Hand-over note, after the visit to the customer

The customer is a specialist maker of solar-farm equipment and sells through regional dealers. They want a robot that rides along one row of photovoltaic modules, guided by the module frames alone, and cleans the glass dry. Their sites have dust, strong sun and dew, but no water. They expect to sell 3,000 a year as a middle-priced product.

The row is one module wide. Modules are 2,256 mm long across the row, in aluminium frames 30 to 40 mm deep. One pass must clean the full length, at 16 m/min or more.

Rows follow the ground, with slopes up to 25 degrees along the travel. Trackers are tilted up to 20 degrees for cleaning. A neighbouring module may lie 40 mm higher or lower, or 40 mm up or down the tilt. Bridges between tables can tip one edge of the row against the other by up to 40 degrees.

The robot must stop by itself before a gap or the end of the row, stay put on a slope without power, and not be lifted off by a gust. It reports by radio, and charges itself in a dock whose bay is 3.0 m across the row, 650 mm along it and 550 mm high. Anyone beside it must be able to switch it off.

Two people carry it from row to row, so 45 kg is the limit. The customer has settled on a 25.6 V battery, 260 W of motor rating in all, 1.5 hours of running per charge, and IP65.

Dealers send one technician with hand tools. Whatever wears on the glass must come off on site without opening a sealed housing.

**Design reasoning**

## What the row asks for

At 40 kg the robot weighs 392 N, so on an even share each end carries 196 N and each of four wheels 98 N. On the 25 degree slope it pulls back with 392 x sin 25 = 166 N.

The hardest load comes when one end sticks and the other keeps driving. With a grip of 0.7 a free end pushes 196 x 0.7 = 137 N before its tyres slip. Over 2,414 mm between the ends that makes 331 N m, which rollers 300 mm apart take as 1.1 kN each. The beam bears it at 17 MPa of about 170, and the pivot at 113 of 190. The rollers' 15 mm shafts are too weak: at the lower edge of a 40 mm frame it makes 1,100 N x 51.5 mm / 331 mm³ = 171 MPa at the lower bearing, and on a low module more than the 190 MPa at which 303 may yield. Thicker shafts and their bearings have to be worked out.

## One brush across the whole row

A 500 mm head would need five passes and a second axis. One brush as long as the module needs one pass, so the robot is a bridge: a beam on two driven ends, with the brush below.

The beam is a 100 x 50 x 2.5 mm box of 6063-T6, laid flat. The sticking case gives 331,000 / 19,030 mm³ = 17 MPa. Beam, hood and electronics, about 120 N, bend it by 1 mm.

## Passing a shifted module

The rollers leave 2,290 mm between them, 34 mm more than a module. A module shifted by 40 mm makes the passage 2,296 mm, so a robot that stays square jams. More play would cost hold-down and brushed width. Instead the robot skews: diagonally the rollers are 2,433 mm apart, or 2,309 mm between faces, which leaves 13 mm. One motor with a cross shaft cannot skew the robot, so each end has its own.

At the upper edge the plain rollers are acetal, which slides on the frame's side instead of climbing it. Mitre gears drive them from the wheel shafts; wheels and rollers are both 124 mm, so they run at nearly one surface speed. At the lower edge idle PA6 rollers flare to 260 mm and reach under the frame.

## Letting the ends tip

A rigid bridge would lift a wheel wherever the two edges slope differently. End B therefore turns 45 degrees each way on a hollow stainless pivot, on the brush's own axis. The brush hangs between the two yokes, so twisting does not bend it.

The sticking case puts 331,000 / 2,930 mm³ = 113 MPa into the pivot's 35/26 mm section, and about 34 MPa on two composite bushes whose middles are 20 mm apart. Two places are tight, with under 2 mm each: the yoke's socket passes the motor cover, and at 45 degrees the beam's flank stands beside a tyre. Safe carrying is missed: end B can swing shut on a hand. A pin must lock the twist; where it ties yoke and case together, and how a forgotten one is noticed, have to be worked out.

## Travel drive

Each end has a 100 W gear motor rated at 10 N m and 60 rpm. A chain runs from its 15-tooth sprocket to a 19-tooth one on each wheel. That gives 47 rpm and 18.5 m/min.

The slope and 21 N of brush drag need 187 N x 0.062 m x 15/19 = 9.2 N m, or 4.6 from each motor. At the 20 N m peak the chain pulls 20 / 0.0229 = 870 N, a tenth of what an 06B chain breaks at. A spring brake holds 0.3 x 50 = 15 N m at each motor's output.

A 40 mm step needs 98 N x 58 mm = 5.7 N m at the climbing wheel, which the drive has. Grip is the limit: on the level that wheel needs a push of about 67 N, and the one behind gives 69 N, before any brush drag.

The wheel shafts are 15 mm stainless 303. A 300 N knock at a lever of 82.5 mm makes 75 MPa at the middle of the inner bearing.

## Sweeping

Tufted PBT sleeves of 170 mm sit on a square aluminium tube and press 12 mm into the plane of the glass. At 285 rpm six rows pass 28.5 times a second, so the robot moves 11 mm between rows.

PBT grows more than aluminium: over 2,270 mm and 45 K the difference is about 8 mm. A spring at end B holds the sleeves together and leaves them 11 mm. The tufts of the last sleeve there lean out over it, more and more toward its end, by up to 25 mm.

The 60 W brush motor reaches into the beam's end and drives through a toothed belt. In line with the brush, its 108 mm of length would stand outboard of the yoke and make the end housing deeper.

## Holding on and stopping

Two fixed steel plates at end A reach under the upper edge, and the flares do so at end B. A powered clamp would hold tighter, but it must open at every low module. The plates' tops lie 90 mm below the glass plane, so a 40 mm frame lying 40 mm low passes with 10 mm to spare.

Two sensors in each end look at the frame's side about 95 mm or more beyond the wheel axles. Stopping from 0.31 m/s at 1 m/s² takes 47 mm.

## Making 3,000 a year

Cases, yokes, carriers and control box are die-cast in A380, with seats, faces and holes machined. The two cases share a die with inserts. Covers and hood are moulded in ASA for the sun, so their walls are even and drafted. Wheel hubs are PA6-GF30 with EPDM tyres. Shafts are turned and ground where bearings and seals run. The hook is laser-cut stainless 304, which needs no mould.

Motors, battery, chains, bearings, seals, sensors and plugs are bought.

## Leads and sealing

The battery and a sealed control box lie under the hood at end A. Three leads from end B pass through a bung in the pivot, then through yoke and beam. In the beam the lead of its stop runs below them. Every lead ends in a sealed plug at the box. Lip seals, O-rings and sponge strips close the housings, and membrane vents let them breathe. Two contacts on the beam charge the battery, and the antenna stands further along it, clear of the hood.

## Assembly and service

The beam first takes its stop, which screws into a nut bonded under the roof through the open end. The yokes are bonded and riveted to the beam in a jig that lines up the brush bearings. Tray and control box go on top. The ends are built on the bench with motors, carriers, chains and wheels. End A is screwed on; end B slides on its pivot and takes a circlip. Then come brush, hook, rollers, covers, battery and hood.

The brush hangs on its shafts in open slots. With the hook's plates off, which reach under it at end A, and two M6 screws out, it drops between the yokes and both housings stay shut.

## Check against the brief

**Cleaned length:** reach met away from high steps. The full length is swept while the robot hangs on the upper edge. If it drifts fully against the lower one, the last sleeve ends 24 mm short of the module's edge, and upright tufts would leave that unswept. Its tufts lean 25 mm outward and so reach the edge; how they sweep has to be tested.
**Speed:** met, 18.5 m/min against 16.
**25 degree slope:** torque met, 4.6 N m of 10 at each motor. The climb needs a grip of 187 / 355 = 0.53; on dewy glass that is to be tested, and the tyre's rubber or tread changed if it gives less.
**20 degree tilt:** sliding on the upper rollers to be tested.
**Steps of 40 mm:** missed in height on a climb, since the 2 N of push margin on the level is gone once the row slopes or the brush drags. Such steps need ramps on the frames, their length worked out for grip at 25 degrees; will the customer allow them? With the front wheels at the top, the brush 150 mm behind them stands 20 mm higher, so 8 mm clear of the lower glass, and leaves at least those 150 mm unswept. How it can be hung so that it sinks after the glass has to be worked out. A shift is to be tested, and is passed only if the control skews the robot.
**Twist of 40 degrees:** met, 45 at the stops with the wheel carriers in the middle of their 3 mm slide each way. With a carrier slid fully inward the beam touches the tyre just before the stop, but beyond 40 degrees.
**Stopping at gaps:** not shown. Braking takes 47 mm of 95, which leaves 0.15 s to tell a gap from a joint between modules and to react; that delay has to be worked out. Detection, and braking downhill on dewy glass, to be tested.
**Holding without power:** brakes met, 15 N m each against 8.1 for the whole robot; tyre grip to be tested.
**Gusts:** to be tested. With a 30 mm frame the robot can rise 60 mm before the hook catches. Both plates overlap the frame by 63 mm, or 29 with the play used up, so 29 mm hold while either passes a gap. A plate 40 mm shorter would then miss the frame by 11.
**Dock bay:** met, about 2.66 m x 560 x 479 mm in 3.0 m x 650 x 550.
**Docking, charging and radio:** to be tested.
**Mass:** estimated at 40 kg, to be weighed.
**Battery and motor rating:** met, 25.6 V and 100 + 100 + 60 = 260 W.
**1.5 hours:** to be tested. The pack holds 25.6 x 12 = 307 Wh, enough for an average of 205 W; at the full 260 W it lasts 1.2 hours.
**IP65:** to be tested.
**Sun, dust and dew:** how hot the battery and control box get under the hood has to be worked out; dry cleaning is to be tested.
**Switching off:** met, by a red mushroom stop on the hood and a second in series on the beam, 0.3 m in from end B's outer side. The hood's alone would be 2.2 m away from end B. Either one, pressed, cuts the control's supply and drops the motors' relay, and the brakes close. Turned free, it must only wake the control, and the robot wait for a radio command; that software isn't in the model yet. The second stop costs another lead.
**Changing what wears:** met with hand tools: two screws free the brush once four have freed the hook's plates, a nut and split pin each wheel, and one screw each roller. The robot must first come off the glass.
**Price level:** not costed.

**Release:** waits for every change and test named above, and for the customer's word on ramps. The model that follows lacks the thicker roller shafts, the pin for the twist, the ramps, a brush that can sink and the control's software.

design.py (build123d, millimetres) builds the pieces and their assembly, and ends with product, the parts list, where each made piece names the folder of its shop programs. Its other words: bodies: what moves as one, the first standing still; joins: how the copies of a body hold; joints: a tree, each at 0 in the pose drawn; stops: copies that meet at the end of a range; couples: gears, screws, belts and cables; springs: their two ends; cables: drawn only; order: each copy with the way it comes from, and how far; show: about six seconds of the product at work; stands: false if it is held, hung or bolted down; yearly: how many are made in a year; spec: the ratings, loads, sizes and flows of such a product; drives: what moves each axis; tools: tool points with their payload. Part 1 of 5:

FILE: design.py
"""Row-spanning solar panel cleaning robot. End A (-y) hangs on the row's upper edge, end B (+y) twists on the brush axis.

The pieces of an end are drawn about the brush axis: X across, Y up, Z outward from the plane of the roller axes.
"""
import functools
import math

from build123d import *


# ---- Main sizes
MODULE, ROW_PLAY = 2256, 34  # the play lets the robot skew past a module that lies 50 mm up or down the slope
WHEEL_D = 124
END_Y = (MODULE + ROW_PLAY + WHEEL_D) / 2  # middle of the robot to the roller axes
AXIS_HEIGHT = 228  # brush and twist axis over the foot of the wind hook
WHEEL_X, WHEEL_Y = 150, -11
BEAM_Y = 115  # middle of the beam over the brush axis
MOTOR_Y = 190  # travel motor; 102 pitches of chain
TWIST = 45

# ---- Screw threads: pitch, clearance hole, countersink
PITCH = {3: 0.5, 4: 0.7, 5: 0.8, 6: 1, 8: 1.25, 10: 1.5}
CLEAR = {3: 3.4, 4: 4.5, 5: 5.5, 6: 6.6}
SINK = {4: 8.96, 5: 11.2, 6: 13.44}  # ISO 10642
RIVET_D, RIVET_HOLE = 4.8, 4.9
CLINCH_HOLE, RIVET_NUT_HOLE = {4: 5.4, 5: 6.4}, {4: 6, 6: 9}
BEAM_NUT_HEAD = (9, 1)  # flat head of an M4 rivet nut
LEAD, FACING = 0.5, 0.5  # lead-in chamfers; stock on a cast face that is milled
SHUT_LEAN = 5  # of the steps on which a mould's halves shut

# ---- Outline of an end housing
END_HALF, END_BOTTOM, END_SHOULDER, END_BULGE = 225, -68, 52, 3
END_NECK, END_NECK_R, END_SLANT = 58, 32, 19.5
END_TOP_HALF, END_TOP, END_CROWN, END_EDGE_R = 95, 245, 5.5, 2.5
COVER_SCREWS = [(s * x, y) for x, y in ((50, 236), (123, 116), (211, -9)) for s in (1, -1)]

# ---- End case
RIM_Z, PLATE_Z, JOINT_Z, RIM_WALL = 6, 25.5, 29, 3.5
RIB_Z, RIB_W = 18, 2.4
STEP_Z, STEP_W = 22, 3  # a low step runs round inside the rim, and in rings round the upper screws
RIBS = [[(51, 246), (51, 139), (90, 139), (90, 71), (127, 71)], [(127, 114), (127, 26)], [(90, 116), (123, 116)], [(57, 26), (224, 26)]]
RIB_EYE, RIB_PAD = (87, 137), (93, 100)
BOSS_D, BOSS_RING_R, BOSS_Z, COVER_THREAD = 10, 16, 37, 12
LIP_WALL, LIP_TAPER, LIP_Z = 2.4, 0.4, 36  # carries the cover seal
BACK_RIB_Z, DEEP_RIB_Z = 40, 53  # under the chain, and inside its loop
BACK_RIBS = [[(11, -20), (32, -60)], [(60, -17), (60, -60)], [(111, -28), (111, -60)]]
DEEP_RIBS = [[(23, 4), (104, 6)], [(22, -8), (104, -26), (104, 6), (80, 74), (37, 91), (37, 62), (9, 22)], [(18, 16), (80, 74)]]
HUB_D, HUB_BORE, HUB_Z = 49, 39, (22, 56)  # boss for the brush cartridge at A, faced at both ends
PIVOT_HUB_Z, MOUTH_D, MOUTH_Z = (21, 65), 60, 35  # that for the pivot at B, whose wide mouth takes a lip seal
BUSH_SEAT_D, BUSH_SEAT_Z = 48, 31  # behind that seal
HUB_CHAMFER = 2  # clears the radius under a bush's flange, and leads the cartridge's O-ring in
STOP_D, STOP_REACH = 13, 72
WELL_Z, WELL_FLOOR = 34, 5  # travel motor seat
BRUSH_WELL_Z = 54
GLAND_CORD, GLAND_DEPTH, GLAND_W = 2.5, 2, 3.3  # O-rings round the gearheads and the cartridge, squeezed by a fifth
WELL_GLAND, CARTRIDGE_GLAND_Z = 5.5, 28  # where their grooves start: so far before a well's floor, and on the cartridge
CABLE_HOLE, CABLE_HOLE_D = (35.5, 210), 12
CARRIER_SLIDE = 3  # each way, to tension the chain
CARRIER_BOSS_Z = 40
CARRIER_BOSS_TIE, TOP_BOSS_TIE = 4, 2  # the inner carrier bosses run so far into the deep ribs, and the top cover bosses into the lip
LEDGE_L, LEDGE_Y, GUIDE_PLAY = 72, 26, 0.1  # a carrier slides with its spigot in a milled slot, and its upper edge under a milled ledge
RING_CORD, RING_GROOVE = 2, (27, 2.7, 1.5)  # O-ring round that slot; its groove's inner radius, width and depth

# ---- Row sensors, two in each case, and the posts that carry leads over the chains
SENSOR_D, SENSOR_PITCH, SENSOR_L, SENSOR_OUT = 12, 1, 40, 10
SENSOR_FOOT, SENSOR_SEAT, SENSOR_BOSS_D = 4, 11, 19  # where its boss starts and ends, along the sensor
SENSOR_AT, SENSOR_AHEAD, SENSOR_DOWN = (204, -48), 25, 20  # each sees the frame's side 95 mm or more beyond its wheel's axle
SENSOR_FAN = 45  # its zones stand upright in a fan, which stays on a frame that lies up to 58 mm high or low
SENSOR_LEAD_D, SENSOR_TURN, SENSOR_CLIPS = 4, (194, 8), (30, 190)  # at A: from that turn the lead runs straight to its grommet, through clips at these distances
CLIP_Z, CLIP_POST_D, CLIP_THREAD, CLIP_BAND, CLIP_W, CLIP_ARM = 71, 10.5, 8, 1.2, 10, 8
MOTOR_LEAD_D, LINK_D, LINK_Y, LINK_L, LINK_CLIP_Y = 8, (11, 12), 145, 34, 128  # the connector in motor B's lead: both halves' diameters, their joint and length
SENSOR_LINK_D, SENSOR_LINK_AT, SENSOR_LINK_L, SENSOR_CLIP_X = (9, 10), (95, -38), 30, 80  # likewise in the sensors' leads at B
LOOP_Z = 88  # where the leads turn into the pivot

# ---- End cover
COVER_WALL, COVER_DRAFT = 3, 3
COVER_FACE_Z, COVER_DOME_R, COVER_DOME_Y, COVER_CORNER_R = 113, 2500, 35, 28
COVER_KNEE_Z, COVER_BEVEL = 73, 25  # where the top starts to slope, and its angle
CHIN_HALF, CHIN_TOP_HALF, CHIN_Y, CHIN_SLOPE = 129, 116, -38, 6
RECESS_D, RECESS_WALL, RECESS_FLOOR, SEALING_T = 9.2, 2, 3, 1
COVER_LEAD_IN, SEAL_STRIP_Z = (1.2, 2), (31, 35)  # the rim's bevel, which rides up on the seal
SEAL_CORNER_R, INSIDE_R, ROOT_R = 4.5, 1.5, 0.75  # inside corners: round the seal, between walls (half a wall), and at the roots of ribs
COVER_HOLE, COVER_WASHER = 4.8, (4.1, 7, SEALING_T)  # ISO 273 coarse, for the moulding's shrinkage; the washer floats as far in its recess
FORK_PITCH, BOTTOM_FORKS = 37, 10  # ribs that hook behind the case's lip, and hold the rim on the seal
SIDE_FORK, SHOULDER_FORK, SLANT_FORKS_Y = (227, 25), (198, 54.5), (100, 160, 200)
FORK_REACH, FORK_TIP_Z, FORK_PLAY, FORK_LEAD_IN = 14, 30.5, 0.1, (1.2, 2)
COVER_VENT = (40, 96)  # on the underside: x and z

# ---- Motor cover at B
BOX_W, BOX_H, BOX_FRONT_Z, BOX_WALL, BOX_R = 91, 69, -100, 2.5, 4
BOX_SCREWS = [(x, MOTOR_Y + y) for x in (51, -51) for y in (25, -25)]
BOX_EAR = 3
BOX_THREAD, BOX_BOSS_Z = 10, 33  # their holes end blind in bosses behind the plate

# ---- Beam
BEAM_W, BEAM_H, BEAM_WALL, BEAM_R = 100, 50, 2.5, 3
BEAM_END_Z = -4
BEAM_L = 2 * (END_Y + BEAM_END_Z)
SLOT_Y, SLOT_L, SLOT_W = 1110, 62, 14
FEED_SLOT_W = 30  # the slot at A passes a motor's plug
NUT_PITCH, NUT_Z, NUT_SHIFT, HOOD_NUT_Y, HOOD_NUT_Z = 132, 12.5, 4, (-1040, -647), 7  # rivet nuts for accessories, in the flanks
DROP_D = 22  # cable notch into the yoke
ANTENNA_Y, ANTENNA_H, ANTENNA_STUD = 502, 85, 12.5

# ---- Yoke
YOKE_BACK_Z, SOCKET_FLOOR_Z, SOCKET_Z, HANGER_Z = 14, 10, -53, -40
SOCKET_W, SOCKET_H, SOCKET_R, SOCKET_PLAY, SOCKET_RELIEF = 112, 61, 8, 0.8, 1.4  # the play takes the extrusion's tolerance, and is filled with epoxy
SOCKET_RIVET_Z, SOCKET_RIVET_Y, SOCKET_PAD_X, SOCKET_PAD_W, SOCKET_CUT_R = -15, 14, 37, 9, 6
HANGER_W, HANGER_WALL, HANGER_RIB_Y, HANGER_WEB_Z = 57, 3.5, 53, (-19, -15)
YOKE_DRAFT, DROP_DRAFT = 1, 3  # the cable way's core shuts on that of the socket, and leans more
YOKE_BARREL_D, YOKE_PILOT_D, YOKE_PILOT_L, YOKE_LIP_D = 46, 38, 4, 28
YOKE_FLOOR_Z, BRUSH_FLOAT = -37, 1.5  # the brush's bearing floats so far each way in the yoke's bore
YOKE_PCD, YOKE_BOSS_D, YOKE_BOSS_Z = 56, 12, 2
YOKE_SCREWS = [(x, BEAM_Y + y) for x in (SOCKET_PAD_X, -SOCKET_PAD_X) for y in (SOCKET_RIVET_Y, -SOCKET_RIVET_Y)]
YOKE_WINDOW_D = 44
TAIL_W, TAIL_Z, TAIL_THREAD, TAIL_SCREWS = 14, -27, 9, [(0, -36), (0, -55)]
FOOT_W, FOOT_Y, FOOT_Z, FOOT_LUG = 38, -90, (-23, 4), (12, 15)  # two lugs under the tail; narrow enough for the hook's post

# ---- Bearings: bore, outside, width; circlips: groove diameter, thickness, lug height, ring width
B6302, B6202, B6002 = (15, 42, 13), (15, 35, 11), (15, 32, 9)
B6002_BALL = 4.76
CLIP_42, CLIP_35, CLIP_32 = (44.5, 1.75, 5.9, 4.1), (37, 1.5, 5.4, 3.4), (33.7, 1.2, 5.4, 3.2)  # DIN 472
CLIP_15, CLIP_PIVOT = (14.3, 1, 3.6, 2.2), (33, 1.5, 5.6, 3.9)  # DIN 471
GROOVE_PLAY, SEAT_PLAY = 0.1, 0.02
CARRIER_SEAT, YOKE_SEAT, CARTRIDGE_SEAT = [ring[1] + SEAT_PLAY for ring in (B6302, B6202, B6002)]  # H7: the outer rings stand still under their load, and slide in
SEAL, ROLLER_SEAL, BRUSH_SEAL, PIVOT_SEAL = (20, 35, 7), (20, 42, 6), (20, 30, 7), (40, 52, 7)  # lip seals: shaft, bore, width
LAND_LEAD = 1.5  # length of the cone up which a lip slides onto its land
SHAFT_D = 15
JOURNAL_D, SLIDING_D = SHAFT_D + 0.01, SHAFT_D - 0.02  # ground: k5 where a ring is pressed on, f6 where one slides
KEY, KEY_DEPTH, KEY_TOP = 5, 3, 9.8  # DIN 6885 on a 15 mm shaft

# ---- Wheel carrier, about the crossing of wheel and roller axes
FLANGE_W, FLANGE_H, FLANGE_MID, FLANGE_T = 100, 54, 66, 6
CARRIER_SCREWS = [(x, y) for x in (39, -39) for y in (17, -17)]
BARREL_D, UPRIGHT_D, NOSE_D, NOSE_Z, SPIGOT_D, SPIGOT_Z, CARRIER_FOOT = 52, 49.4, 43, -54, 50, 39, -65
MITRE_M, MITRE_N, MITRE_FACE, MITRE_OD, MITRE_HUB, MITRE_BACK, MITRE_FRONT = 2, 18, 8, 37.6, 28, 30, 13
GEAR_WAY_D, GEAR_WAY_Y, DIMPLE_WALL = 38.4, -4, 2.5
INNER_BEARING_Z, OUTER_BEARING_Z = -MITRE_BACK - B6302[2], 21
UPPER_BEARING_Y = -MITRE_BACK - CLIP_15[1]  # its top face
SEAL_Z = NOSE_Z + 1

# ---- Chain drive, ISO 606 06B-1
CHAIN_PITCH, CHAIN_ROLLER, CHAIN_INSIDE, CHAIN_WIDE, CHAIN_HIGH, CHAIN_LINKS = 9.525, 6.35, 5.72, 11, 8.2, 102
MOTOR_TEETH, WHEEL_TEETH, SPROCKET_T, SPROCKET_L = 15, 19, 5.3, 25
SPACER_D, SPROCKET_Z = 20, 46
CHAIN_Z = SPROCKET_Z + SPROCKET_T / 2

# ---- Gear motors: gearhead diameter and length, motor width and length, pilot, bolt circle, screw, shaft and its length
TRAVEL_MOTOR = dict(d=56, gear=62, w=57, can=50, pilot=32, pcd=44, screw=5, shaft=12, out=32)
BRAKE_D, BRAKE_L = 52, 17  # on the back of a travel motor
BRUSH_MOTOR = dict(d=42, gear=46, w=42, can=62, pilot=25, pcd=35, screw=4, shaft=10, out=28)
KEYS = {12: (4, 2.5, 7.8), 10: (3, 1.8, 6.4), 15: (KEY, KEY_DEPTH, KEY_TOP)}  # DIN 6885: width, depth in the shaft, hub's keyway from the axis

# ---- Wheel
WHEEL_OUT_Z, WHEEL_CROWN_Z, WHEEL_IN_Z = -66, -119, -161
TYRE_IN_D, TREAD_RIBS, TREAD_GROOVE, TREAD_DEPTH = 112, 72, 1.8, 1.2  # the outer half is a cylinder, and runs on the frame
WHEEL_RIM_D, SPOKES, SPOKE_W, SPOKE_WALL, SPOKE_HUB_D, SPOKE_WEB = 104, 6, 3.6, 3.2, 21, 2.4
TYRE_BORE, TYRE_KEY, TYRE_KEY_ANGLE = 102, (4, 1.5), 20  # it is stretched over twelve ribs of that width and height
HUB_OUT_Z = -62
PLASTIC_BORE = 15.1
MOULD_DRAFT = 0.55
NUT_D, NUT_H, WHEEL_WASHER, SHAFT_TIP_Z, SPLIT_PIN_Z, SPLIT_PIN_D = 10, 12, (10.5, 24, 2), -178, -173.6, 2.5
WHEEL_KEYS = [(-104, 25), (-MITRE_BACK + 8, 12), (SPROCKET_Z + 11, 16)]  # middle and length: wheel, mitre gear, sprocket

# ---- Guide rollers, drawn upright on their foot
ROLLER_FOOT, ROLLER_H = -203, 125
ROLLER_EDGE, ROLLER_LIFT = 1.5, 4  # the plain rollers end above the flares
ROLLER_WEB_Z, ROLLER_SPOKE_W, ROLLER_WALL, DRAIN_D, DRAIN_PCD = 107, 2.6, 3.8, 5, 90  # the web lies behind the track of the module's frame
ROLLER_HOLE_D, ROLLER_HOLE_H, FLARED_HOLE_H, ROLLER_SEAT = 11, 86, 70, 10.5
FLARE_D, FLARE_R, FLARE_SLOPE, FLARE_WALL, BAND_H, BAND_DEPTH = 260, 45, 18, 3, 37, 0.8
ROLLER_ROOT_R = 1  # in the pockets of a plain roller, whose acetal cracks at a notch
ROLLER_SHAFT_FOOT = 58  # over the roller's foot

# ---- Brush
BRUSH_D, CORE_D, SLEEVE_L, SLEEVES, BRUSH_ROWS, BRUSH_LEAD, BRUSH_PHASE = 170, 48, 100, 21, 6, 600, -90
TUFT_D, TUFT_TIP_D, TUFT_MARGIN, TUFTS, EDGE_SLEEVE_L, EDGE_TUFTS = 4.4, 6, 3, 12, 85, 14
TUFT_LEAN = 26  # at the far end of the last sleeve at B; its tips reach the module's edge even when the robot has drifted fully against the lower side
TUBE_W, TUBE_WALL, TUBE_R = 32, 2, 4
SPRING_D, SPRING_WIRE, SPRING_COILS, SPRING_L, SPRING_FREE = 49.5, 3, 2.5, 28, 50  # at B; it holds the sleeves together and lets them grow 11 mm
BRUSH_L = SLEEVES * SLEEVE_L + 2 * EDGE_SLEEVE_L + SPRING_L
BRUSH_END_Z = BRUSH_L / 2 - END_Y
PLUG_L, PLUG_HEAD_D, PLUG_HEAD, PLUG_FLANGE, PLUG_FLAT, PLUG_HOLLOW = 42, 50, 16, 2, 18, (16, 36)
PLUG_PIN_D, PLUG_PIN_Z, PLUG_SCREW_Z = 5, BRUSH_END_Z - 29, BRUSH_END_Z + 9
BRUSH_SHAFT_Z, STUB_END_Z = (BRUSH_END_Z + PLUG_FLANGE + 0.5, 82), -21
BRUSH_BEARING_Z, CARTRIDGE_BEARING_Z = YOKE_FLOOR_Z + BRUSH_FLOAT, 43  # the cartridge's bearing locates the brush
BRUSH_SHOULDER_Z, CARTRIDGE_CLIP_Z = BRUSH_BEARING_Z + B6202[2], CARTRIDGE_BEARING_Z + B6002[2]
YOKE_CLIP_Z = BRUSH_SHOULDER_Z + BRUSH_FLOAT
BELT_TEETH, PULLEY_TEETH, BELT_PITCH, BELT_W, PULLEY_Z, PULLEY_L = 72, 24, 5, 9, 60, 22  # HTD 5M
IDLER_AT, IDLER_Z, IDLER_POST_D, IDLER_THREAD = (14.5, BEAM_Y / 2), 64.5, 17, 13  # a bearing on the belt's back
ECCENTRIC, ECCENTRIC_FLATS, ECCENTRIC_HEX, ECCENTRIC_L = 2, 17, 5, 19  # turning its bush takes up 1.7 mm of belt each way
IDLER_SCREW = (IDLER_AT[0], IDLER_AT[1] + ECCENTRIC)

# ---- Twist pivot at B, brush cartridge at A
PIVOT_D, PIVOT_BORE, PIVOT_FLANGE_D, PIVOT_FLANGE_T, PIVOT_END_Z, PIVOT_PLAY = 35, 26, 72, 6, 74, 0.04
BUSH_L, BUSH_FLANGE_D, BUSH_WALL, THRUST_T = 16, 47, 2, 2
PIVOT_SHOULDER_Z, PIVOT_CLIP_Z = BUSH_SEAT_Z - BUSH_WALL, PIVOT_HUB_Z[1] + BUSH_WALL + THRUST_T + 0.3
BUNG_D, BUNG_Z, BUNG_SIDE = 28, (22, 32), 7.5  # the motor's lead passes in its middle, and a sensor's on each side

# ---- Wind hook and dock sensor at A
POST_W, POST_DEPTH, POST_T, POST_TOP, POST_FOOT = 45, 25, 3, -27, -213
POST_HOLES, POST_HOLE_Z = (-111, -141, -171, -201), -13
HOOK_T, HOOK_TOP, HOOK_R = 2.5, -163, 5
HOOK_REACH = 120  # of both plates; with the play used up, 29 mm of one bear while the other passes a gap between modules
DOCK_SENSOR, DOCK_SENSOR_L, DOCK_NOTCH = 40, 48, 9  # it ends 8 mm outside the module's edge
HOOK_CABLE, HOOK_CABLE_D = -186, 10

# ---- Hood and tray, on the beam's top
HOOD_Y = (-END_Y - RIM_Z + 0.2, -247)
HOOD_HALF, HOOD_DRAFT, HOOD_H, HOOD_CROWN, HOOD_WALL, HOOD_EDGE_R, HOOD_CORNER_R, HOOD_BOW = 95.5, 1, 111, 5.5, 3.2, 5, 10, 5
HOOD_FLARE, HOOD_FLARE_L = 35, 105
HOOD_SCREW_X, BRIDGE_Y, HOOD_RECESS_D = 40, (-1166, -281), 8.4
HOOD_SCREWS = [(s * HOOD_SCREW_X, y) for y in BRIDGE_Y for s in (1, -1)]
BUTTON_Y, BUTTON_H, BUTTON_D, BUTTON_HOLE = -976, 38, 22, 22.2
BEAM_BUTTON_AT = (-22, 1000)  # the second stop, beside the leads from end B and clear of its wheels
SHEET, BEND_R = 2, 2
TRAY_HALF, TRAY_END_Y, TRAY_NOTCH = 91, -257, 58
TRAY_EDGE = 0.3  # the underside's edge is broken, where a hand lifts the robot
TRAY_RIVETS = [(x, y) for y in (-1070, -940, -590, -281) for x in (38, -38)]
TRAY_CABLE, FEED_HOLE, GROMMET_HOLE = (72, -1194), (-22, -538), 10
BUTTON_FEED = (0, FEED_HOLE[1])  # for the lead of the beam's stop
BRIDGE_H, BRIDGE_HALF, BRIDGE_FOOT, BRIDGE_L, BRIDGE_RIVET_X = 94, 62, 86, 24, 76

# ---- Battery
BATTERY, BATTERY_Y, BATTERY_EAR = (130, 205, 80), -402, 4
BATTERY_SCREWS = [(x, BATTERY_Y + y) for x in (75, -75) for y in (75, -75)]

# ---- Sealed control box, about the middle of its underside
CONTROL_W, CONTROL_L, CONTROL_H, CONTROL_Y = 180, 302, 76, -754
CONTROL_WALL, CONTROL_FLOOR, CONTROL_R, CONTROL_DRAFT = 3, 2.5, 10, 1
POST_D, BOARD_Z, BOARD_THREAD = 7, 10, 5
CONTROL_FEET, FOOT_H, FOOT_THREAD = [(x, y) for x in (72, -72) for y in (135, -135)], 12, 7
LID_SCREWS, LUG_H = [(x, y) for x in (72, -72) for y in (156, -156)], 9
LID_T, SKIRT_H, SKIRT_WALL, LID_RIB, LID_RIB_X, LID_RIB_Y = 2.5, 8, 2, (1.5, 5), (-28, 28), (-90, -30, 30, 90)
SPONGE, SPONGE_GAP, SPONGE_BED = 3, 2, 0.05  # all three sponge seals are squeezed by a third, and bed so far on the face that they are stuck to
# panel connectors: thread, pitch, length behind the flange, flange's diameter and height, nut's flats and height, coupling thread and its pitch, plug's diameter and length
POWER_PORT = dict(d=21, pitch=1, back=15, flange=26, face=3, flats=24, nut=4, mate=20, mate_pitch=1, plug=25, reach=53)
SIGNAL_PORT = dict(d=10, pitch=0.75, back=12, flange=13, face=3, flats=12, nut=2.5, mate=8, mate_pitch=1, plug=9.6, reach=32)  # M8, A-coded
AERIAL_PORT = dict(d=6.35, pitch=0.706, back=10, flange=10, face=2, flats=8, nut=2, mate=6.35, mate_pitch=0.706, plug=9, reach=25)  # SMA
VENT_PORT = dict(d=12, pitch=1.5, back=10, flange=17, face=6, flats=17, nut=4)
GASKET_T, GASKET_GAP, PORT_PLAY = 1, 0.8, 0.2  # a gasket under each flange, squeezed by a fifth
# their places: the wall (-1 faces end A), x and height
MOTOR_PORTS = [(-1, x, 52) for x in (-50, 0, 50)]  # travel B, brush, travel A
SUPPLY_PORTS = [(1, x, 52) for x in (-55, FEED_HOLE[0])]  # battery, charging contacts
SENSOR_PORTS = [(-1, x, 28) for x in (34, -14, -34)] + [(-1, x, 52) for x in (25, -25)]  # dock, the row sensors at A, and those at B
BUTTON_PORT, BEAM_BUTTON_PORT = (-1, 14, 28), (1, 0, 24)
SIGNAL_PORTS = SENSOR_PORTS + [BUTTON_PORT, BEAM_BUTTON_PORT]
AERIAL_AT, VENT_AT = (1, 62, 38), (1, 22, 28)

# ---- Boards
BOARD_T, BOARD_HOLE = 1.6, 3.2
DRIVER, DRIVER_PITCH, DRIVER_Y = (54, 116), 57, -66
CONTROLLER, CONTROLLER_Y = (168, 116), 66
DRIVER_HOLES = [(x, y) for x in (22.5, -22.5) for y in (53.5, -53.5)]
CONTROLLER_HOLES = [(x, y) for x in (79.5, -79.5) for y in (53.5, -53.5)] + [(28.5, -53.5), (-28.5, -53.5), (0, 53.5)]
DRIVER_X = (-DRIVER_PITCH, 0, DRIVER_PITCH)  # travel B, brush, travel A
MOTOR_SOCKET, FEED_SOCKET = (0, -49), (0, 49)  # on a driver
DRIVER_SOCKETS = [(x, -49) for x in DRIVER_X]  # these and the following: on the controller
BATTERY_SOCKET, CHARGE_SOCKET, BUTTON_SOCKET, ANTENNA_SOCKET = (-58, 48), (-24, 48), (28.5, -38), (66, 46)
BEAM_BUTTON_SOCKET = (0, 30)
SENSOR_SOCKETS = [(76, -30 + 11.5 * k) for k in range(len(SENSOR_PORTS))]

# ---- Charging contacts
CONTACT_Y, CONTACT_BASE, CONTACT_WALL = (-57, 138), (42, 97, 13), 2.6
CONTACT_SCREWS = [(x, y) for x in (13.5, -13.5) for y in (41, -41)]
BAR_FOOT, BAR_TOP, BAR_H, BAR_LAND, BAR_L, BAR_SCREW_Y = 38, 23, 9, 1.5, 66, 26
TERMINAL_Y, DOWNLEAD_Y, BAR_WINDOW = -12, 10, (12, 32)  # through a window in the base the lead's terminal lies on the bar itself


def rise(length, degrees):
    """How far a slope of that angle rises over the length."""
    return length * math.tan(math.radians(degrees))


def ring_of(diameter, count=4, start=45):
    """Points evenly spaced on a bolt circle."""
    return [(diameter / 2 * math.cos(a), diameter / 2 * math.sin(a)) for a in (math.radians(start + 360 * k / count) for k in range(count))]


def moved(points, x=0, y=0):
    return [(px + x, py + y) for px, py in points]


def level(z):
    return Plane.XY.offset(z)


def half_section(points, plane=Plane.XZ):
    """A closed outline of (radius, z) points, to revolve about Z."""
    with BuildSketch(plane) as section:
        with BuildLine():
            Polyline(*points, close=True)
        make_face()
    return section.sketch


def discs(points, diameter, z):
    with BuildSketch(level(z)) as sketch:
        with Locations(*points):
            Circle(diameter / 2)
    return sketch.sketch


def slab(width, height, radius, centre, z):
    with BuildSketch(level(z)) as sketch:
        with Locations(centre):
            RectangleRounded(width, height, radius)
    return sketch.sketch


def strips(lines, width, z):
    """One round-ended strip for each straight of the lines."""
    found = []
    for line in lines:
        for a, b in zip(line, line[1:]):
            with BuildSketch(level(z)) as strip:
                SlotCenterPoint(((a[0] + b[0]) / 2, (a[1] + b[1]) / 2), b, width)
            found += strip.sketch.faces()
    return found


def drafted(sketch, z, degrees):
    """The sketch extruded up or down to z, narrowing by its draft."""
    solids = []
    for face in sketch if isinstance(sketch, list) else sketch.faces():
        start = face.center().Z
        with BuildPart() as prism:
            extrude(face, amount=abs(z - start), taper=degrees)
            if z < start:
                mirror(about=level(start), mode=Mode.REPLACE)
        solids += prism.solids()
    return solids


def edges_at(builder, z):
    """The edges that lie flat at that height."""
    return builder.edges().filter_by(lambda e: all(abs(e.position_at(t).Z - z) < 1e-3 for t in (0, 0.5, 1)))


def turned(points):
    """A body of revolution about Z through (radius, z) points."""
    with BuildPart() as body:
        revolve(half_section(points), Axis.Z)
    return body.part


def tapped(d, deep):
    """A blind metric hole from the origin down: its thread, and the drill's run-on."""
    core, end = (d - PITCH[d]) / 2, -deep - 2 * PITCH[d]
    return turned([(0, 0), (d / 2, 0), (d / 2, -deep), (core, -deep), (core, end), (0, end)])


def keyseat(length, shaft_d=SHAFT_D):
    """The room of a DIN 6885 key on the +X side of a shaft along Z, and the key itself."""
    width, depth, _ = KEYS[shaft_d]
    with BuildPart() as key:
        with BuildSketch(Plane.YZ.offset(shaft_d / 2 - depth)):
            SlotOverall(length, width, rotation=90)
        extrude(amount=width)
    return key.part


def both_sides(lines):
    return lines + [[(-x, y) for x, y in line] for line in lines if any(x for x, y in line)]


def bored(diameter, z0, z1, lead=LEAD):
    """Section of a bore from its mouth at z0 to z1, with a lead-in."""
    way = math.copysign(lead, z1 - z0)
    return half_section([(0, z0), (diameter / 2 + lead, z0), (diameter / 2, z0 + way), (diameter / 2, z1), (0, z1)])


def groove(clip, z, diameter):
    """Section of the groove for a circlip that lies from z up, in a bore or on a shaft of that diameter."""
    near = diameter / 2 + math.copysign(1, diameter - clip[0])
    return [(near, z), (clip[0] / 2, z), (clip[0] / 2, z + clip[1] + GROOVE_PLAY), (near, z + clip[1] + GROOVE_PLAY)]


def gland(diameter, z, way):
    """Section of an O-ring's groove from z up, which reaches outward (1) or inward (-1) from the diameter that the ring seals on."""
    near, floor = diameter / 2, diameter / 2 + way * GLAND_DEPTH
    return [(near, z), (floor, z), (floor, z + GLAND_W), (near, z + GLAND_W)]


# ======== End housings


def slant_x(y, inset=0.0):
    """The tower's slanting side at that height."""
    return END_TOP_HALF + rise(END_TOP - y, END_SLANT) - inset / math.cos(math.radians(END_SLANT))


def housing_outline(z, inset=0.0, top_r=END_EDGE_R, drop=0.0, corner_r=END_EDGE_R, grow=0.0):
    """Outline of an end housing at z: shoulders over the wheels, and a tapered tower for the motor."""
    half, bottom, shoulder, top = END_HALF - inset, END_BOTTOM + inset, END_SHOULDER - inset, END_TOP - inset - drop
    slant = lambda y: slant_x(y, inset)
    neck = (slant(END_NECK - inset), END_NECK - inset)
    with BuildSketch(level(z)) as outline:
        with BuildLine():
            Line((-half, bottom), (half, bottom))
            for s in (1, -1):
                ThreePointArc((s * half, bottom), (s * (half + END_BULGE), (bottom + shoulder) / 2), (s * half, shoulder))
                Polyline((s * half, shoulder), (s * neck[0], neck[1]), (s * slant(top), top))
            ThreePointArc((slant(top), top), (0, top + END_CROWN), (-slant(top), top))
        make_face()
        corners = lambda *heights: outline.vertices().filter_by(lambda v: any(abs(v.Y - y) < 1e-4 for y in heights))
        fillet(corners(neck[1]), END_NECK_R + inset)
        fillet(corners(top), top_r)
        if corner_r:
            fillet(corners(bottom, shoulder), corner_r)
        if grow:
            offset(amount=grow)
    return outline.sketch


def cover_inset(z, wall):
    return wall + rise(z - JOINT_Z, COVER_DRAFT)


def cover_knee(wall):
    return COVER_KNEE_Z - wall / 4


def cover_prism(wall=0.0):
    """The cover's drafted sides and sloping brow, before its face is shaped; with a wall, the brow alone, which runs on past the knee."""
    brow = lambda z, top_r: housing_outline(z, cover_inset(z, wall), top_r - wall, rise(z - cover_knee(wall), COVER_BEVEL), corner_r=0)
    start = [brow(COVER_KNEE_Z - 10, 13)] if wall else [housing_outline(JOINT_Z, corner_r=0), brow(COVER_KNEE_Z, 14)]
    with BuildPart() as prism:
        loft([*start, brow(COVER_FACE_Z + 6, 18)], ruled=True)
    return prism.part


def dome(wall, lean=0.0):
    """The ball of which the cover's face is a part; leaning about the chin's upper edge, that of the chin."""
    pivot = Axis((0, CHIN_Y, COVER_FACE_Z - (COVER_DOME_Y - CHIN_Y) ** 2 / (2 * COVER_DOME_R)), (1, 0, 0))
    with BuildPart() as ball:
        with Locations((0, COVER_DOME_Y, COVER_FACE_Z - COVER_DOME_R)):
            Sphere(COVER_DOME_R - wall, rotation=(90, 0, 0))
    return ball.part.rotate(pivot, -lean)


@functools.cache
def cover_body(wall=0.0):
    """The cover as a solid; with a wall, the room behind its face."""
    with BuildPart() as body:
        add(cover_prism(wall))
        add(dome(wall), mode=Mode.INTERSECT)
        face = body.faces().filter_by(GeomType.SPHERE)[0]
        fillet(face.edges().filter_by(lambda e: abs(e.center().X) > END_HALF - 15), COVER_CORNER_R - wall)
        front = body.faces().filter_by(GeomType.SPHERE)[0]
        fillet(front.edges().filter_by(lambda e: abs(e.center().X) < END_HALF - COVER_CORNER_R - 10), INSIDE_R if wall else END_EDGE_R)
        with BuildPart(mode=Mode.PRIVATE) as chin:
            foot = END_BOTTOM + wall + rise(COVER_FACE_Z - JOINT_Z, COVER_DRAFT) - (0 if wall else 0.4)
            with BuildSketch(level(COVER_FACE_Z - 14)) as plan:
                Polygon((wall - CHIN_HALF, foot), (CHIN_HALF - wall, foot), (CHIN_TOP_HALF - wall, CHIN_Y + 4), (wall - CHIN_TOP_HALF, CHIN_Y + 4), align=None)
                if wall:
                    fillet(plan.vertices(), wall)
            extrude(amount=20, taper=COVER_DRAFT)
            add(dome(wall, CHIN_SLOPE), mode=Mode.INTERSECT)
            if wall:
                fillet(chin.faces().filter_by(GeomType.SPHERE).edges(), INSIDE_R)
        add(chin.part)
    return body.part


def toward_wall(x, y):
    """A point in the housing's wall beside a cover screw."""
    if y > END_TOP - 20:
        return x, y + 16
    if y < END_SHOULDER:
        return x + math.copysign(20, x), y
    return x + math.copysign(20, x), y + rise(20, END_SLANT)


def cover_room():
    """The room inside the cover: its rim is bevelled, and round the seal its corners are round"""
    wide, deep = COVER_LEAD_IN
    rounded = lambda z, more=0.0: housing_outline(z, cover_inset(z, COVER_WALL) - more, SEAL_CORNER_R + more, corner_r=SEAL_CORNER_R + more)
    with BuildPart() as room:
        add(cover_body(COVER_WALL))
        split(bisect_by=level(cover_knee(COVER_WALL)), keep=Keep.TOP)
        knee = room.faces().sort_by(Axis.Z)[0]
        loft([rounded(JOINT_Z, wide), rounded(JOINT_Z + deep), rounded(LIP_Z), knee], ruled=True)
    return room.part


def round_lip(z, far=0.0):
    """The face of the case's lip that carries the seal, or a line so far outside it: it runs parallel to the cover's inside."""
    return housing_outline(z, cover_inset(z, COVER_WALL), SEAL_CORNER_R, corner_r=SEAL_CORNER_R, grow=far - SPONGE_GAP)


def lip_inside(z):
    """The inset of the case's lip on the side that faces away from the seal."""
    return cover_inset(LIP_Z, COVER_WALL) + SPONGE_GAP + LIP_WALL + LIP_TAPER * (LIP_Z - z) / (LIP_Z - JOINT_Z)


def cover_forks():
    """Ribs from the face down the walls; each is slotted for the seal and the case's lip, and hooks behind the lip"""
    slant = math.radians(END_SLANT)
    feet = [(((k - (BOTTOM_FORKS - 1) / 2) * FORK_PITCH, END_BOTTOM), (0, 1)) for k in range(BOTTOM_FORKS)] + [((0, END_TOP + END_CROWN), (0, -1))]
    side = [(SIDE_FORK, (-1, 0)), (SHOULDER_FORK, (0, -1))] + [((slant_x(y), y), (-math.cos(slant), -math.sin(slant))) for y in SLANT_FORKS_Y]
    feet += [((s * x, y), (s * u, v)) for (x, y), (u, v) in side for s in (1, -1)]
    lines = [[(x + u * far, y + v * far) for far in (1, FORK_REACH)] for (x, y), (u, v) in feet]
    (wide, deep), root = FORK_LEAD_IN, LIP_Z + 1
    hook = lambda z, more=0.0: housing_outline(z, lip_inside(z) + FORK_PLAY + more)
    with BuildPart() as forks:
        add(drafted(strips(lines, COVER_WALL, COVER_FACE_Z), FORK_TIP_Z, MOULD_DRAFT))
        with BuildPart(mode=Mode.SUBTRACT):
            extrude(housing_outline(FORK_TIP_Z, -2), amount=root - FORK_TIP_Z)
            loft([hook(FORK_TIP_Z, wide), hook(FORK_TIP_Z + deep), hook(root)], ruled=True, mode=Mode.SUBTRACT)
    return forks.solids()


def cover_tubes():
    """Screw tubes, each tied to the wall"""
    with BuildPart() as tubes:
        add(drafted(discs(COVER_SCREWS, RECESS_D + 2 * RECESS_WALL, COVER_FACE_Z), BOSS_Z, MOULD_DRAFT))
        add(drafted(strips([[at, toward_wall(*at)] for at in COVER_SCREWS], COVER_WALL, COVER_FACE_Z), BOSS_Z + 1, MOULD_DRAFT))
    return tubes.solids()


@functools.cache
def cover_moulding():
    with BuildPart() as cover:
        add(cover_body())
        with BuildPart(mode=Mode.SUBTRACT) as room:
            add(cover_room())
            add([*cover_forks(), *cover_tubes()], mode=Mode.SUBTRACT)
            fillet(room.edges(Select.NEW).filter_by(lambda e: e.center().Z > BOSS_Z + 1.5), ROOT_R)
        add(drafted(discs(COVER_SCREWS, RECESS_D, COVER_FACE_Z), BOSS_Z + RECESS_FLOOR, MOULD_DRAFT), mode=Mode.SUBTRACT)
        extrude(discs(COVER_SCREWS, COVER_HOLE, BOSS_Z), amount=RECESS_FLOOR, mode=Mode.SUBTRACT)
    return cover.part


def vent_seat():
    """On the underside of the cover, facing down."""
    x, z = COVER_VENT
    return Plane((x, END_BOTTOM + rise(z - JOINT_Z, COVER_DRAFT), z), x_dir=(1, 0, 0), z_dir=(0, -1, rise(1, COVER_DRAFT)))


def make_end_cover():
    with BuildPart() as cover:
        add(cover_moulding())
        with Locations(vent_seat()):
            Cylinder((VENT_PORT["d"] + PORT_PLAY) / 2, 4 * COVER_WALL, mode=Mode.SUBTRACT)
    return cover.part


def stop_posts():
    """Where the posts stand that the yoke's flanks meet at full twist."""
    across, turn = (HANGER_W + STOP_D + 1.2) / 2, math.radians(TWIST)
    x, y = across * math.cos(turn) + STOP_REACH * math.sin(turn), STOP_REACH * math.cos(turn) - across * math.sin(turn)
    return [(x, y), (-x, y)]


def carrier_screws():
    return [at for s in (1, -1) for at in moved(CARRIER_SCREWS, s * WHEEL_X, WHEEL_Y)]


def carrier_slots(width, z):
    """About the ways of both carriers' spigots."""
    return strips([[(s * WHEEL_X - CARRIER_SLIDE, WHEEL_Y), (s * WHEEL_X + CARRIER_SLIDE, WHEEL_Y)] for s in (1, -1)], width, z)


def ledges(face, z):
    """Pads on the rib over each carrier, which reach down to that y."""
    return [slab(LEDGE_L, LEDGE_Y - face, 1, (s * WHEEL_X, (LEDGE_Y + face) / 2), z).face() for s in (1, -1)]


LEDGE_FACE = WHEEL_Y + FLANGE_MID / 2 + GUIDE_PLAY


def sensor_axis(side):
    """Where a row sensor looks out of the plate; z runs back along the sensor."""
    ahead, down = math.radians(SENSOR_AHEAD), math.radians(SENSOR_DOWN)
    return Plane((side * SENSOR_AT[0], SENSOR_AT[1], PLATE_Z), z_dir=(-side * math.sin(ahead) * math.cos(down), math.sin(down), math.cos(ahead) * math.cos(down)))


def clip_seat(x, y, heading, diameter):
    """A P-clip round a lead that passes that point; the origin is its screw, which lies to the lead's right."""
    return Location((x, y, CLIP_Z), (0, 0, heading - 90)) * Pos(diameter / 2 + CLIP_ARM, 0)


def clip_seats(brush_drive):
    """The clips of both sensor leads at A, or those of the three connectors at B."""
    if not brush_drive:
        return [clip_seat(CABLE_HOLE[0], LINK_CLIP_Y, 90, LINK_D[1])] + [clip_seat(s * SENSOR_CLIP_X, SENSOR_LINK_AT[1], 180, SENSOR_LINK_D[1]) for s in (1, -1)]
    run = (Vector(CABLE_HOLE) - Vector(SENSOR_TURN)).normalized()
    heading = math.degrees(math.atan2(run.Y, run.X))
    return [clip_seat(s * at.X, at.Y, s * heading, SENSOR_LEAD_D) for s in (1, -1) for at in (Vector(SENSOR_TURN) + run * far for far in SENSOR_CLIPS)]


def clip_posts(brush_drive):
    return [(seat.position.X, seat.position.Y) for seat in clip_seats(brush_drive)]


SECOND_CABLE_HOLE = (-CABLE_HOLE[0], CABLE_HOLE[1])

@functools.cache
def case_shell():
    """What the castings of both ends have in common."""
    edge = rise(JOINT_Z - RIM_Z, 1.5)
    frame = [(x * (BOX_W - BOX_WALL) / 2, MOTOR_Y + y * (BOX_H - BOX_WALL) / 2) for x, y in ((1, 1), (-1, 1), (-1, -1), (1, -1), (1, 1))]
    with BuildPart() as case:
        loft([housing_outline(RIM_Z, edge), housing_outline(JOINT_Z)], ruled=True)
        for low, high, wall in ((RIM_Z, STEP_Z, RIM_WALL), (STEP_Z, PLATE_Z, RIM_WALL + STEP_W)):
            loft([housing_outline(z, edge + wall + rise(z - RIM_Z, 2.2)) for z in (low, high)], ruled=True, mode=Mode.SUBTRACT)
        for s in (1, -1):  # the rim opens for the roller barrels
            add(drafted(slab(UPRIGHT_D + 2 * CARRIER_SLIDE + 4, 20, 2, (s * WHEEL_X, END_BOTTOM), RIM_Z), PLATE_Z, 2.2), mode=Mode.SUBTRACT)
        # inboard side: ribs, and the bosses of the cover screws
        with BuildPart():
            add(drafted(strips([[at, toward_wall(*at)] for at in COVER_SCREWS], BOSS_D - 2, PLATE_Z), RIM_Z, 2.2))
            with Locations(*COVER_SCREWS[:4]):
                add(turned([(BOSS_RING_R - 1.5, PLATE_Z), (BOSS_RING_R - 1.1, STEP_Z), (BOSS_RING_R + 1.1, STEP_Z), (BOSS_RING_R + 1.5, PLATE_Z)]))
            extrude(housing_outline(RIM_Z, 2), amount=JOINT_Z, mode=Mode.INTERSECT)
        add(drafted(strips(both_sides(RIBS) + [frame], RIB_W + 1, PLATE_Z), RIB_Z, 3.5))
        add(drafted(discs(BOX_SCREWS + [(s * x, y) for x, y in (RIB_EYE, RIB_PAD) for s in (1, -1)], BOSS_D - 1.5, PLATE_Z), RIB_Z, 3.5))
        add(drafted(discs(stop_posts(), STOP_D + 1.2, PLATE_Z), RIM_Z, 2))
        add(drafted(discs(stop_posts(), STOP_D / 2, RIM_Z), PLATE_Z - 2, 2), mode=Mode.SUBTRACT)
        add(drafted(discs([(s * RIB_EYE[0], RIB_EYE[1]) for s in (1, -1)], 4, RIB_Z), PLATE_Z, 3.5), mode=Mode.SUBTRACT)
        add(drafted(ledges(LEDGE_FACE - FACING, PLATE_Z), RIB_Z, 2))
        with BuildPart(mode=Mode.SUBTRACT):  # the O-rings' grooves
            inner, wide, deep = RING_GROOVE
            add(drafted(carrier_slots(2 * (inner + wide), PLATE_Z), PLATE_Z + deep, 5))
            add(drafted(carrier_slots(2 * inner + 0.25, PLATE_Z + deep), PLATE_Z, 5), mode=Mode.SUBTRACT)
        # outboard side: seal lip, bosses and ribs
        with BuildPart():
            loft([round_lip(JOINT_Z), round_lip(LIP_Z)], ruled=True)
            loft([housing_outline(z, lip_inside(z)) for z in (JOINT_Z, LIP_Z)], ruled=True, mode=Mode.SUBTRACT)
        add(drafted(strips([[(x, y), (x, y + TOP_BOSS_TIE)] for x, y in COVER_SCREWS[:2]], BOSS_D, JOINT_Z) + discs(COVER_SCREWS[2:], BOSS_D, JOINT_Z).faces(), BOSS_Z, 3))
        add(drafted(discs([(x, y) for x, y in carrier_screws() if abs(x) > WHEEL_X], 2 * 6, JOINT_Z), CARRIER_BOSS_Z, 3))
        add(drafted(strips([[(x, y), (x - math.copysign(CARRIER_BOSS_TIE, x), y)] for x, y in carrier_screws() if abs(x) < WHEEL_X], 2 * 6, JOINT_Z), CARRIER_BOSS_Z, 3))
        add(drafted(strips(both_sides(BACK_RIBS), RIB_W + 1.6, JOINT_Z), BACK_RIB_Z - 1, 2.5))
        add(drafted(strips(both_sides(DEEP_RIBS), RIB_W + 1.6, JOINT_Z), DEEP_RIB_Z, 1.5))
        for side in (1, -1):
            foot, seat = [sensor_axis(side).offset(far) for far in (SENSOR_FOOT, SENSOR_SEAT)]
            with BuildPart():
                add(drafted(strips([[(at.origin.X, at.origin.Y) for at in (foot, seat)]], SENSOR_BOSS_D, JOINT_Z), CARRIER_BOSS_Z + 2, 3))
                split(bisect_by=seat, keep=Keep.BOTTOM)
        add(drafted(discs([(0, MOTOR_Y)], TRAVEL_MOTOR["d"] + 10, JOINT_Z), WELL_Z + WELL_FLOOR, 3))
        add(drafted(discs([(0, MOTOR_Y)], TRAVEL_MOTOR["d"] + 2, PLATE_Z), WELL_Z, 3.5), mode=Mode.SUBTRACT)
        add(drafted(carrier_slots(SPIGOT_D - FACING, JOINT_Z), PLATE_Z, 4), mode=Mode.SUBTRACT)
        add(drafted(discs([CABLE_HOLE], CABLE_HOLE_D + 0.4, JOINT_Z), PLATE_Z, 4), mode=Mode.SUBTRACT)
    return case.part


@functools.cache
def case_casting(brush_drive):
    """Inserts in the die add the hub and the clips' posts; for end A the brush motor's well, the yoke's pads and the idler's post, for end B the motor cover's bosses"""
    (low, high), mouth = (HUB_Z, HUB_D) if brush_drive else (PIVOT_HUB_Z, MOUTH_D)
    with BuildPart() as case:
        add(case_shell())
        add(drafted(discs([(0, 0)], HUB_D, JOINT_Z), high + FACING, 1.5))
        add(drafted(discs([(0, 0)], mouth, PLATE_Z), low - FACING, 3))
        add(drafted(discs(clip_posts(brush_drive), CLIP_POST_D, JOINT_Z), CLIP_Z, 1))
        add(drafted(discs(clip_posts(brush_drive), CLIP_POST_D / 2, PLATE_Z), BACK_RIB_Z + 5, 2), mode=Mode.SUBTRACT)
        if brush_drive:
            add(drafted(discs([(0, BEAM_Y)], BRUSH_MOTOR["d"] + 10, JOINT_Z), BRUSH_WELL_Z + WELL_FLOOR, 1.5))
            add(drafted(discs([(0, BEAM_Y)], BRUSH_MOTOR["d"] + 3, PLATE_Z), BRUSH_WELL_Z, 2), mode=Mode.SUBTRACT)
            add(drafted(discs(YOKE_SCREWS, YOKE_BOSS_D + 1, PLATE_Z), YOKE_BACK_Z, 3))
            add(drafted(discs(YOKE_SCREWS, YOKE_BOSS_D + 1, JOINT_Z), BACK_RIB_Z, 3))
            add(drafted(discs([IDLER_SCREW], IDLER_POST_D, JOINT_Z), IDLER_Z, 1))
            add(drafted(strips([[IDLER_SCREW, DEEP_RIBS[1][-2]]], RIB_W + 1.6, JOINT_Z), DEEP_RIB_Z, 1.5))
            add(drafted(discs([IDLER_SCREW], IDLER_POST_D - 7, PLATE_Z), IDLER_Z - IDLER_THREAD - 5, 2), mode=Mode.SUBTRACT)
            add(drafted(discs([SECOND_CABLE_HOLE], CABLE_HOLE_D + 0.4, JOINT_Z), PLATE_Z, 4), mode=Mode.SUBTRACT)
        else:
            add(drafted(discs([(0, 0)], MOUTH_D, JOINT_Z), MOUTH_Z, 3))
            add(drafted(discs(BOX_SCREWS, BOSS_D - 1.5, JOINT_Z), BOX_BOSS_Z, 3))
    return case.part


def motor_seat(motor, z):
    """Pilot bore and countersunk holes for a gear motor whose face lies at z, and the groove of the O-ring that shuts them all off from the weather"""
    top, screw = z + WELL_FLOOR, motor["screw"]
    with BuildPart() as holes:
        revolve(bored(motor["pilot"] + 0.05, top, z), Axis.Z)
        revolve(half_section(gland(motor["d"], z - WELL_GLAND, 1)), Axis.Z)
        with Locations(*ring_of(motor["pcd"])):
            add(turned([(0, top), (SINK[screw] / 2, top), (CLEAR[screw] / 2, top - (SINK[screw] - CLEAR[screw]) / 2), (CLEAR[screw] / 2, z), (0, z)]))
    return holes.part


def machined_case(brush_drive):
    (low, high), mouth = (HUB_Z, HUB_D) if brush_drive else (PIVOT_HUB_Z, MOUTH_D)
    with BuildPart() as case:
        add(case_casting(brush_drive))
        extrude(discs([(0, 0)], mouth + 1, low), amount=-FACING, mode=Mode.SUBTRACT)
        extrude(discs([(0, 0)], HUB_D + 1, high), amount=FACING, mode=Mode.SUBTRACT)
        for face in (low if brush_drive else BUSH_SEAT_Z, high):
            revolve(bored(HUB_BORE, face, (low + high) / 2, HUB_CHAMFER), Axis.Z, mode=Mode.SUBTRACT)
        with Locations(sensor_axis(1), sensor_axis(-1)):
            Cylinder(SENSOR_D / 2, 2 * SENSOR_SEAT + 2, mode=Mode.SUBTRACT)
        extrude(carrier_slots(SPIGOT_D, PLATE_Z), amount=JOINT_Z - PLATE_Z, dir=(0, 0, 1), mode=Mode.SUBTRACT)
        with BuildSketch(level(RIB_Z)):
            with Locations((WHEEL_X, LEDGE_FACE), (-WHEEL_X, LEDGE_FACE)):
                Rectangle(LEDGE_L + 2, 2 * FACING, align=(Align.CENTER, Align.MAX))
        extrude(amount=PLATE_Z - RIB_Z, mode=Mode.SUBTRACT)
        with Locations(*[(x, y, CLIP_Z) for x, y in clip_posts(brush_drive)]):
            add(tapped(4, CLIP_THREAD), mode=Mode.SUBTRACT)
        with Locations((0, MOTOR_Y)):
            add(motor_seat(TRAVEL_MOTOR, WELL_Z), mode=Mode.SUBTRACT)
        with Locations(*[(x, y, BOSS_Z) for x, y in COVER_SCREWS]):
            add(tapped(4, COVER_THREAD), mode=Mode.SUBTRACT)
        extrude(discs(carrier_screws(), 6, PLATE_Z), amount=CARRIER_BOSS_Z - PLATE_Z, mode=Mode.SUBTRACT)
        if brush_drive:
            with Locations((0, BEAM_Y)):
                add(motor_seat(BRUSH_MOTOR, BRUSH_WELL_Z), mode=Mode.SUBTRACT)
            extrude(discs(YOKE_SCREWS, CLEAR[6], YOKE_BACK_Z), amount=BACK_RIB_Z - YOKE_BACK_Z, mode=Mode.SUBTRACT)
            with Locations((*IDLER_SCREW, IDLER_Z)):
                add(tapped(6, IDLER_THREAD), mode=Mode.SUBTRACT)
        else:
            revolve(bored(PIVOT_SEAL[1], low, low + PIVOT_SEAL[2]), Axis.Z, mode=Mode.SUBTRACT)
            extrude(discs([(0, 0)], BUSH_SEAT_D, low), amount=BUSH_SEAT_Z - low, mode=Mode.SUBTRACT)
            with Locations(*[Location((x, y, RIB_Z), (180, 0, 0)) for x, y in BOX_SCREWS]):
                add(tapped(4, BOX_THREAD), mode=Mode.SUBTRACT)
    return case.part


def make_end_case_a():
    return machined_case(True)


def make_end_case_b():
    return machined_case(False)


def make_motor_cover():
    with BuildPart() as box:
        add(drafted(slab(BOX_W, BOX_H, BOX_R + 1, (0, MOTOR_Y), RIB_Z), BOX_FRONT_Z, MOULD_DRAFT))
        fillet(box.edges().group_by(Axis.Z)[0], BOX_WALL)
        add(drafted(strips([[(x, y), (x * 0.8, y)] for x, y in BOX_SCREWS], BOSS_D - 1, RIB_Z), RIB_Z - BOX_EAR, 3))
        add(drafted(slab(BOX_W - 2 * BOX_WALL, BOX_H - 2 * BOX_WALL, BOX_R + 1 - BOX_WALL, (0, MOTOR_Y), RIB_Z), BOX_FRONT_Z + BOX_WALL, MOULD_DRAFT), mode=Mode.SUBTRACT)
        fillet(edges_at(box, BOX_FRONT_Z + BOX_WALL), BOX_WALL / 2)  # inside
        extrude(discs(BOX_SCREWS, CLEAR[4], RIB_Z), amount=-BOX_EAR, mode=Mode.SUBTRACT)
    return box.part


# ======== Beam and yokes


def flank_nuts():
    """(y, z) of the rivet nuts in each flank of the beam."""
    return [(y + NUT_SHIFT + a * NUT_PITCH / 2, b * NUT_Z) for y in CONTACT_Y for a in (1, -1) for b in (1, -1)] + [(y, HOOD_NUT_Z) for y in HOOD_NUT_Y]


def socket_rivets():
    return [(a * (END_Y + SOCKET_RIVET_Z), b * SOCKET_RIVET_Y) for a in (-1, 1) for b in (1, -1)]


BEAM_GROMMETS = [(0, y + DOWNLEAD_Y) for y in CONTACT_Y] + [FEED_HOLE, BUTTON_FEED]
CONTACT_NUTS = [at for y in CONTACT_Y for at in moved(CONTACT_SCREWS, 0, y)]


def make_beam():
    with BuildPart() as beam:
        with BuildSketch(Plane.XZ):
            RectangleRounded(BEAM_W, BEAM_H, BEAM_R)
            RectangleRounded(BEAM_W - 2 * BEAM_WALL, BEAM_H - 2 * BEAM_WALL, BEAM_R - BEAM_WALL, mode=Mode.SUBTRACT)
        extrude(amount=BEAM_L / 2, both=True)
        with BuildSketch(Plane.YZ):
            with Locations(*socket_rivets()):
                Circle(RIVET_HOLE / 2)
            with Locations(*flank_nuts()):
                Circle(RIVET_NUT_HOLE[4] / 2)
        extrude(amount=BEAM_W, both=True, mode=Mode.SUBTRACT)
        with BuildSketch():
            with Locations((0, SLOT_Y)):
                SlotOverall(SLOT_L, SLOT_W)
            with Locations((0, -SLOT_Y)):
                SlotOverall(SLOT_L, FEED_SLOT_W)
            with Locations(*TRAY_RIVETS):
                Circle(RIVET_HOLE / 2)
            with Locations(*CONTACT_NUTS):
                Circle(RIVET_NUT_HOLE[4] / 2)
            with Locations(*BEAM_GROMMETS):
                Circle(GROMMET_HOLE / 2)
            with Locations((0, ANTENNA_Y)):
                Circle(RIVET_NUT_HOLE[6] / 2)
            with Locations(BEAM_BUTTON_AT):
                Circle(BUTTON_HOLE / 2)
        extrude(amount=BEAM_H, mode=Mode.SUBTRACT)
        extrude(discs([(0, BEAM_L / 2)], DROP_D, 0), amount=-BEAM_H, mode=Mode.SUBTRACT)
    return beam.part


def yoke_back_cores():
    """What is hollow from the yoke's back: the cable way down to the pivot, the brush motor's window, the tail's channel, which drains the bearing's bore, and the shaft's hole"""
    web, floor = HANGER_WEB_Z[1], BEAM_Y - BEAM_H / 2
    low, high = YOKE_PCD / 2, BEAM_Y - SOCKET_H / 2 - 1
    return [*drafted(slab(HANGER_W - 2 * HANGER_WALL - 1, high - low, 3, (0, (high + low) / 2), YOKE_BACK_Z), web, 2),
            *drafted(slab(DROP_D, floor + 8, 3, (0, floor / 2 + 4), YOKE_BACK_Z), web, DROP_DRAFT),
            *drafted(discs([(0, BEAM_Y)], YOKE_WINDOW_D + 0.6, YOKE_BACK_Z), SOCKET_FLOOR_Z, 4),
            *drafted(strips([[(0, 0), TAIL_SCREWS[1]]], TAIL_W / 2 + 1.4, YOKE_BACK_Z), TAIL_Z + TAIL_THREAD, 1.5),
            *drafted(discs([(0, 0)], YOKE_LIP_D + 0.5, YOKE_FLOOR_Z), HANGER_Z, 4)]


FOOT_LUGS = [(s * (FOOT_W - FOOT_LUG[0]) / 2, FOOT_Y + FOOT_LUG[1] / 2) for s in (1, -1)]


def foot_cores():
    """The lugs are hollow from behind"""
    return [core for at in FOOT_LUGS for core in drafted(slab(FOOT_LUG[0] - 5.5, FOOT_LUG[1] - 5.5, 2, at, FOOT_Z[1]), FOOT_Z[0] + 3, 2)]
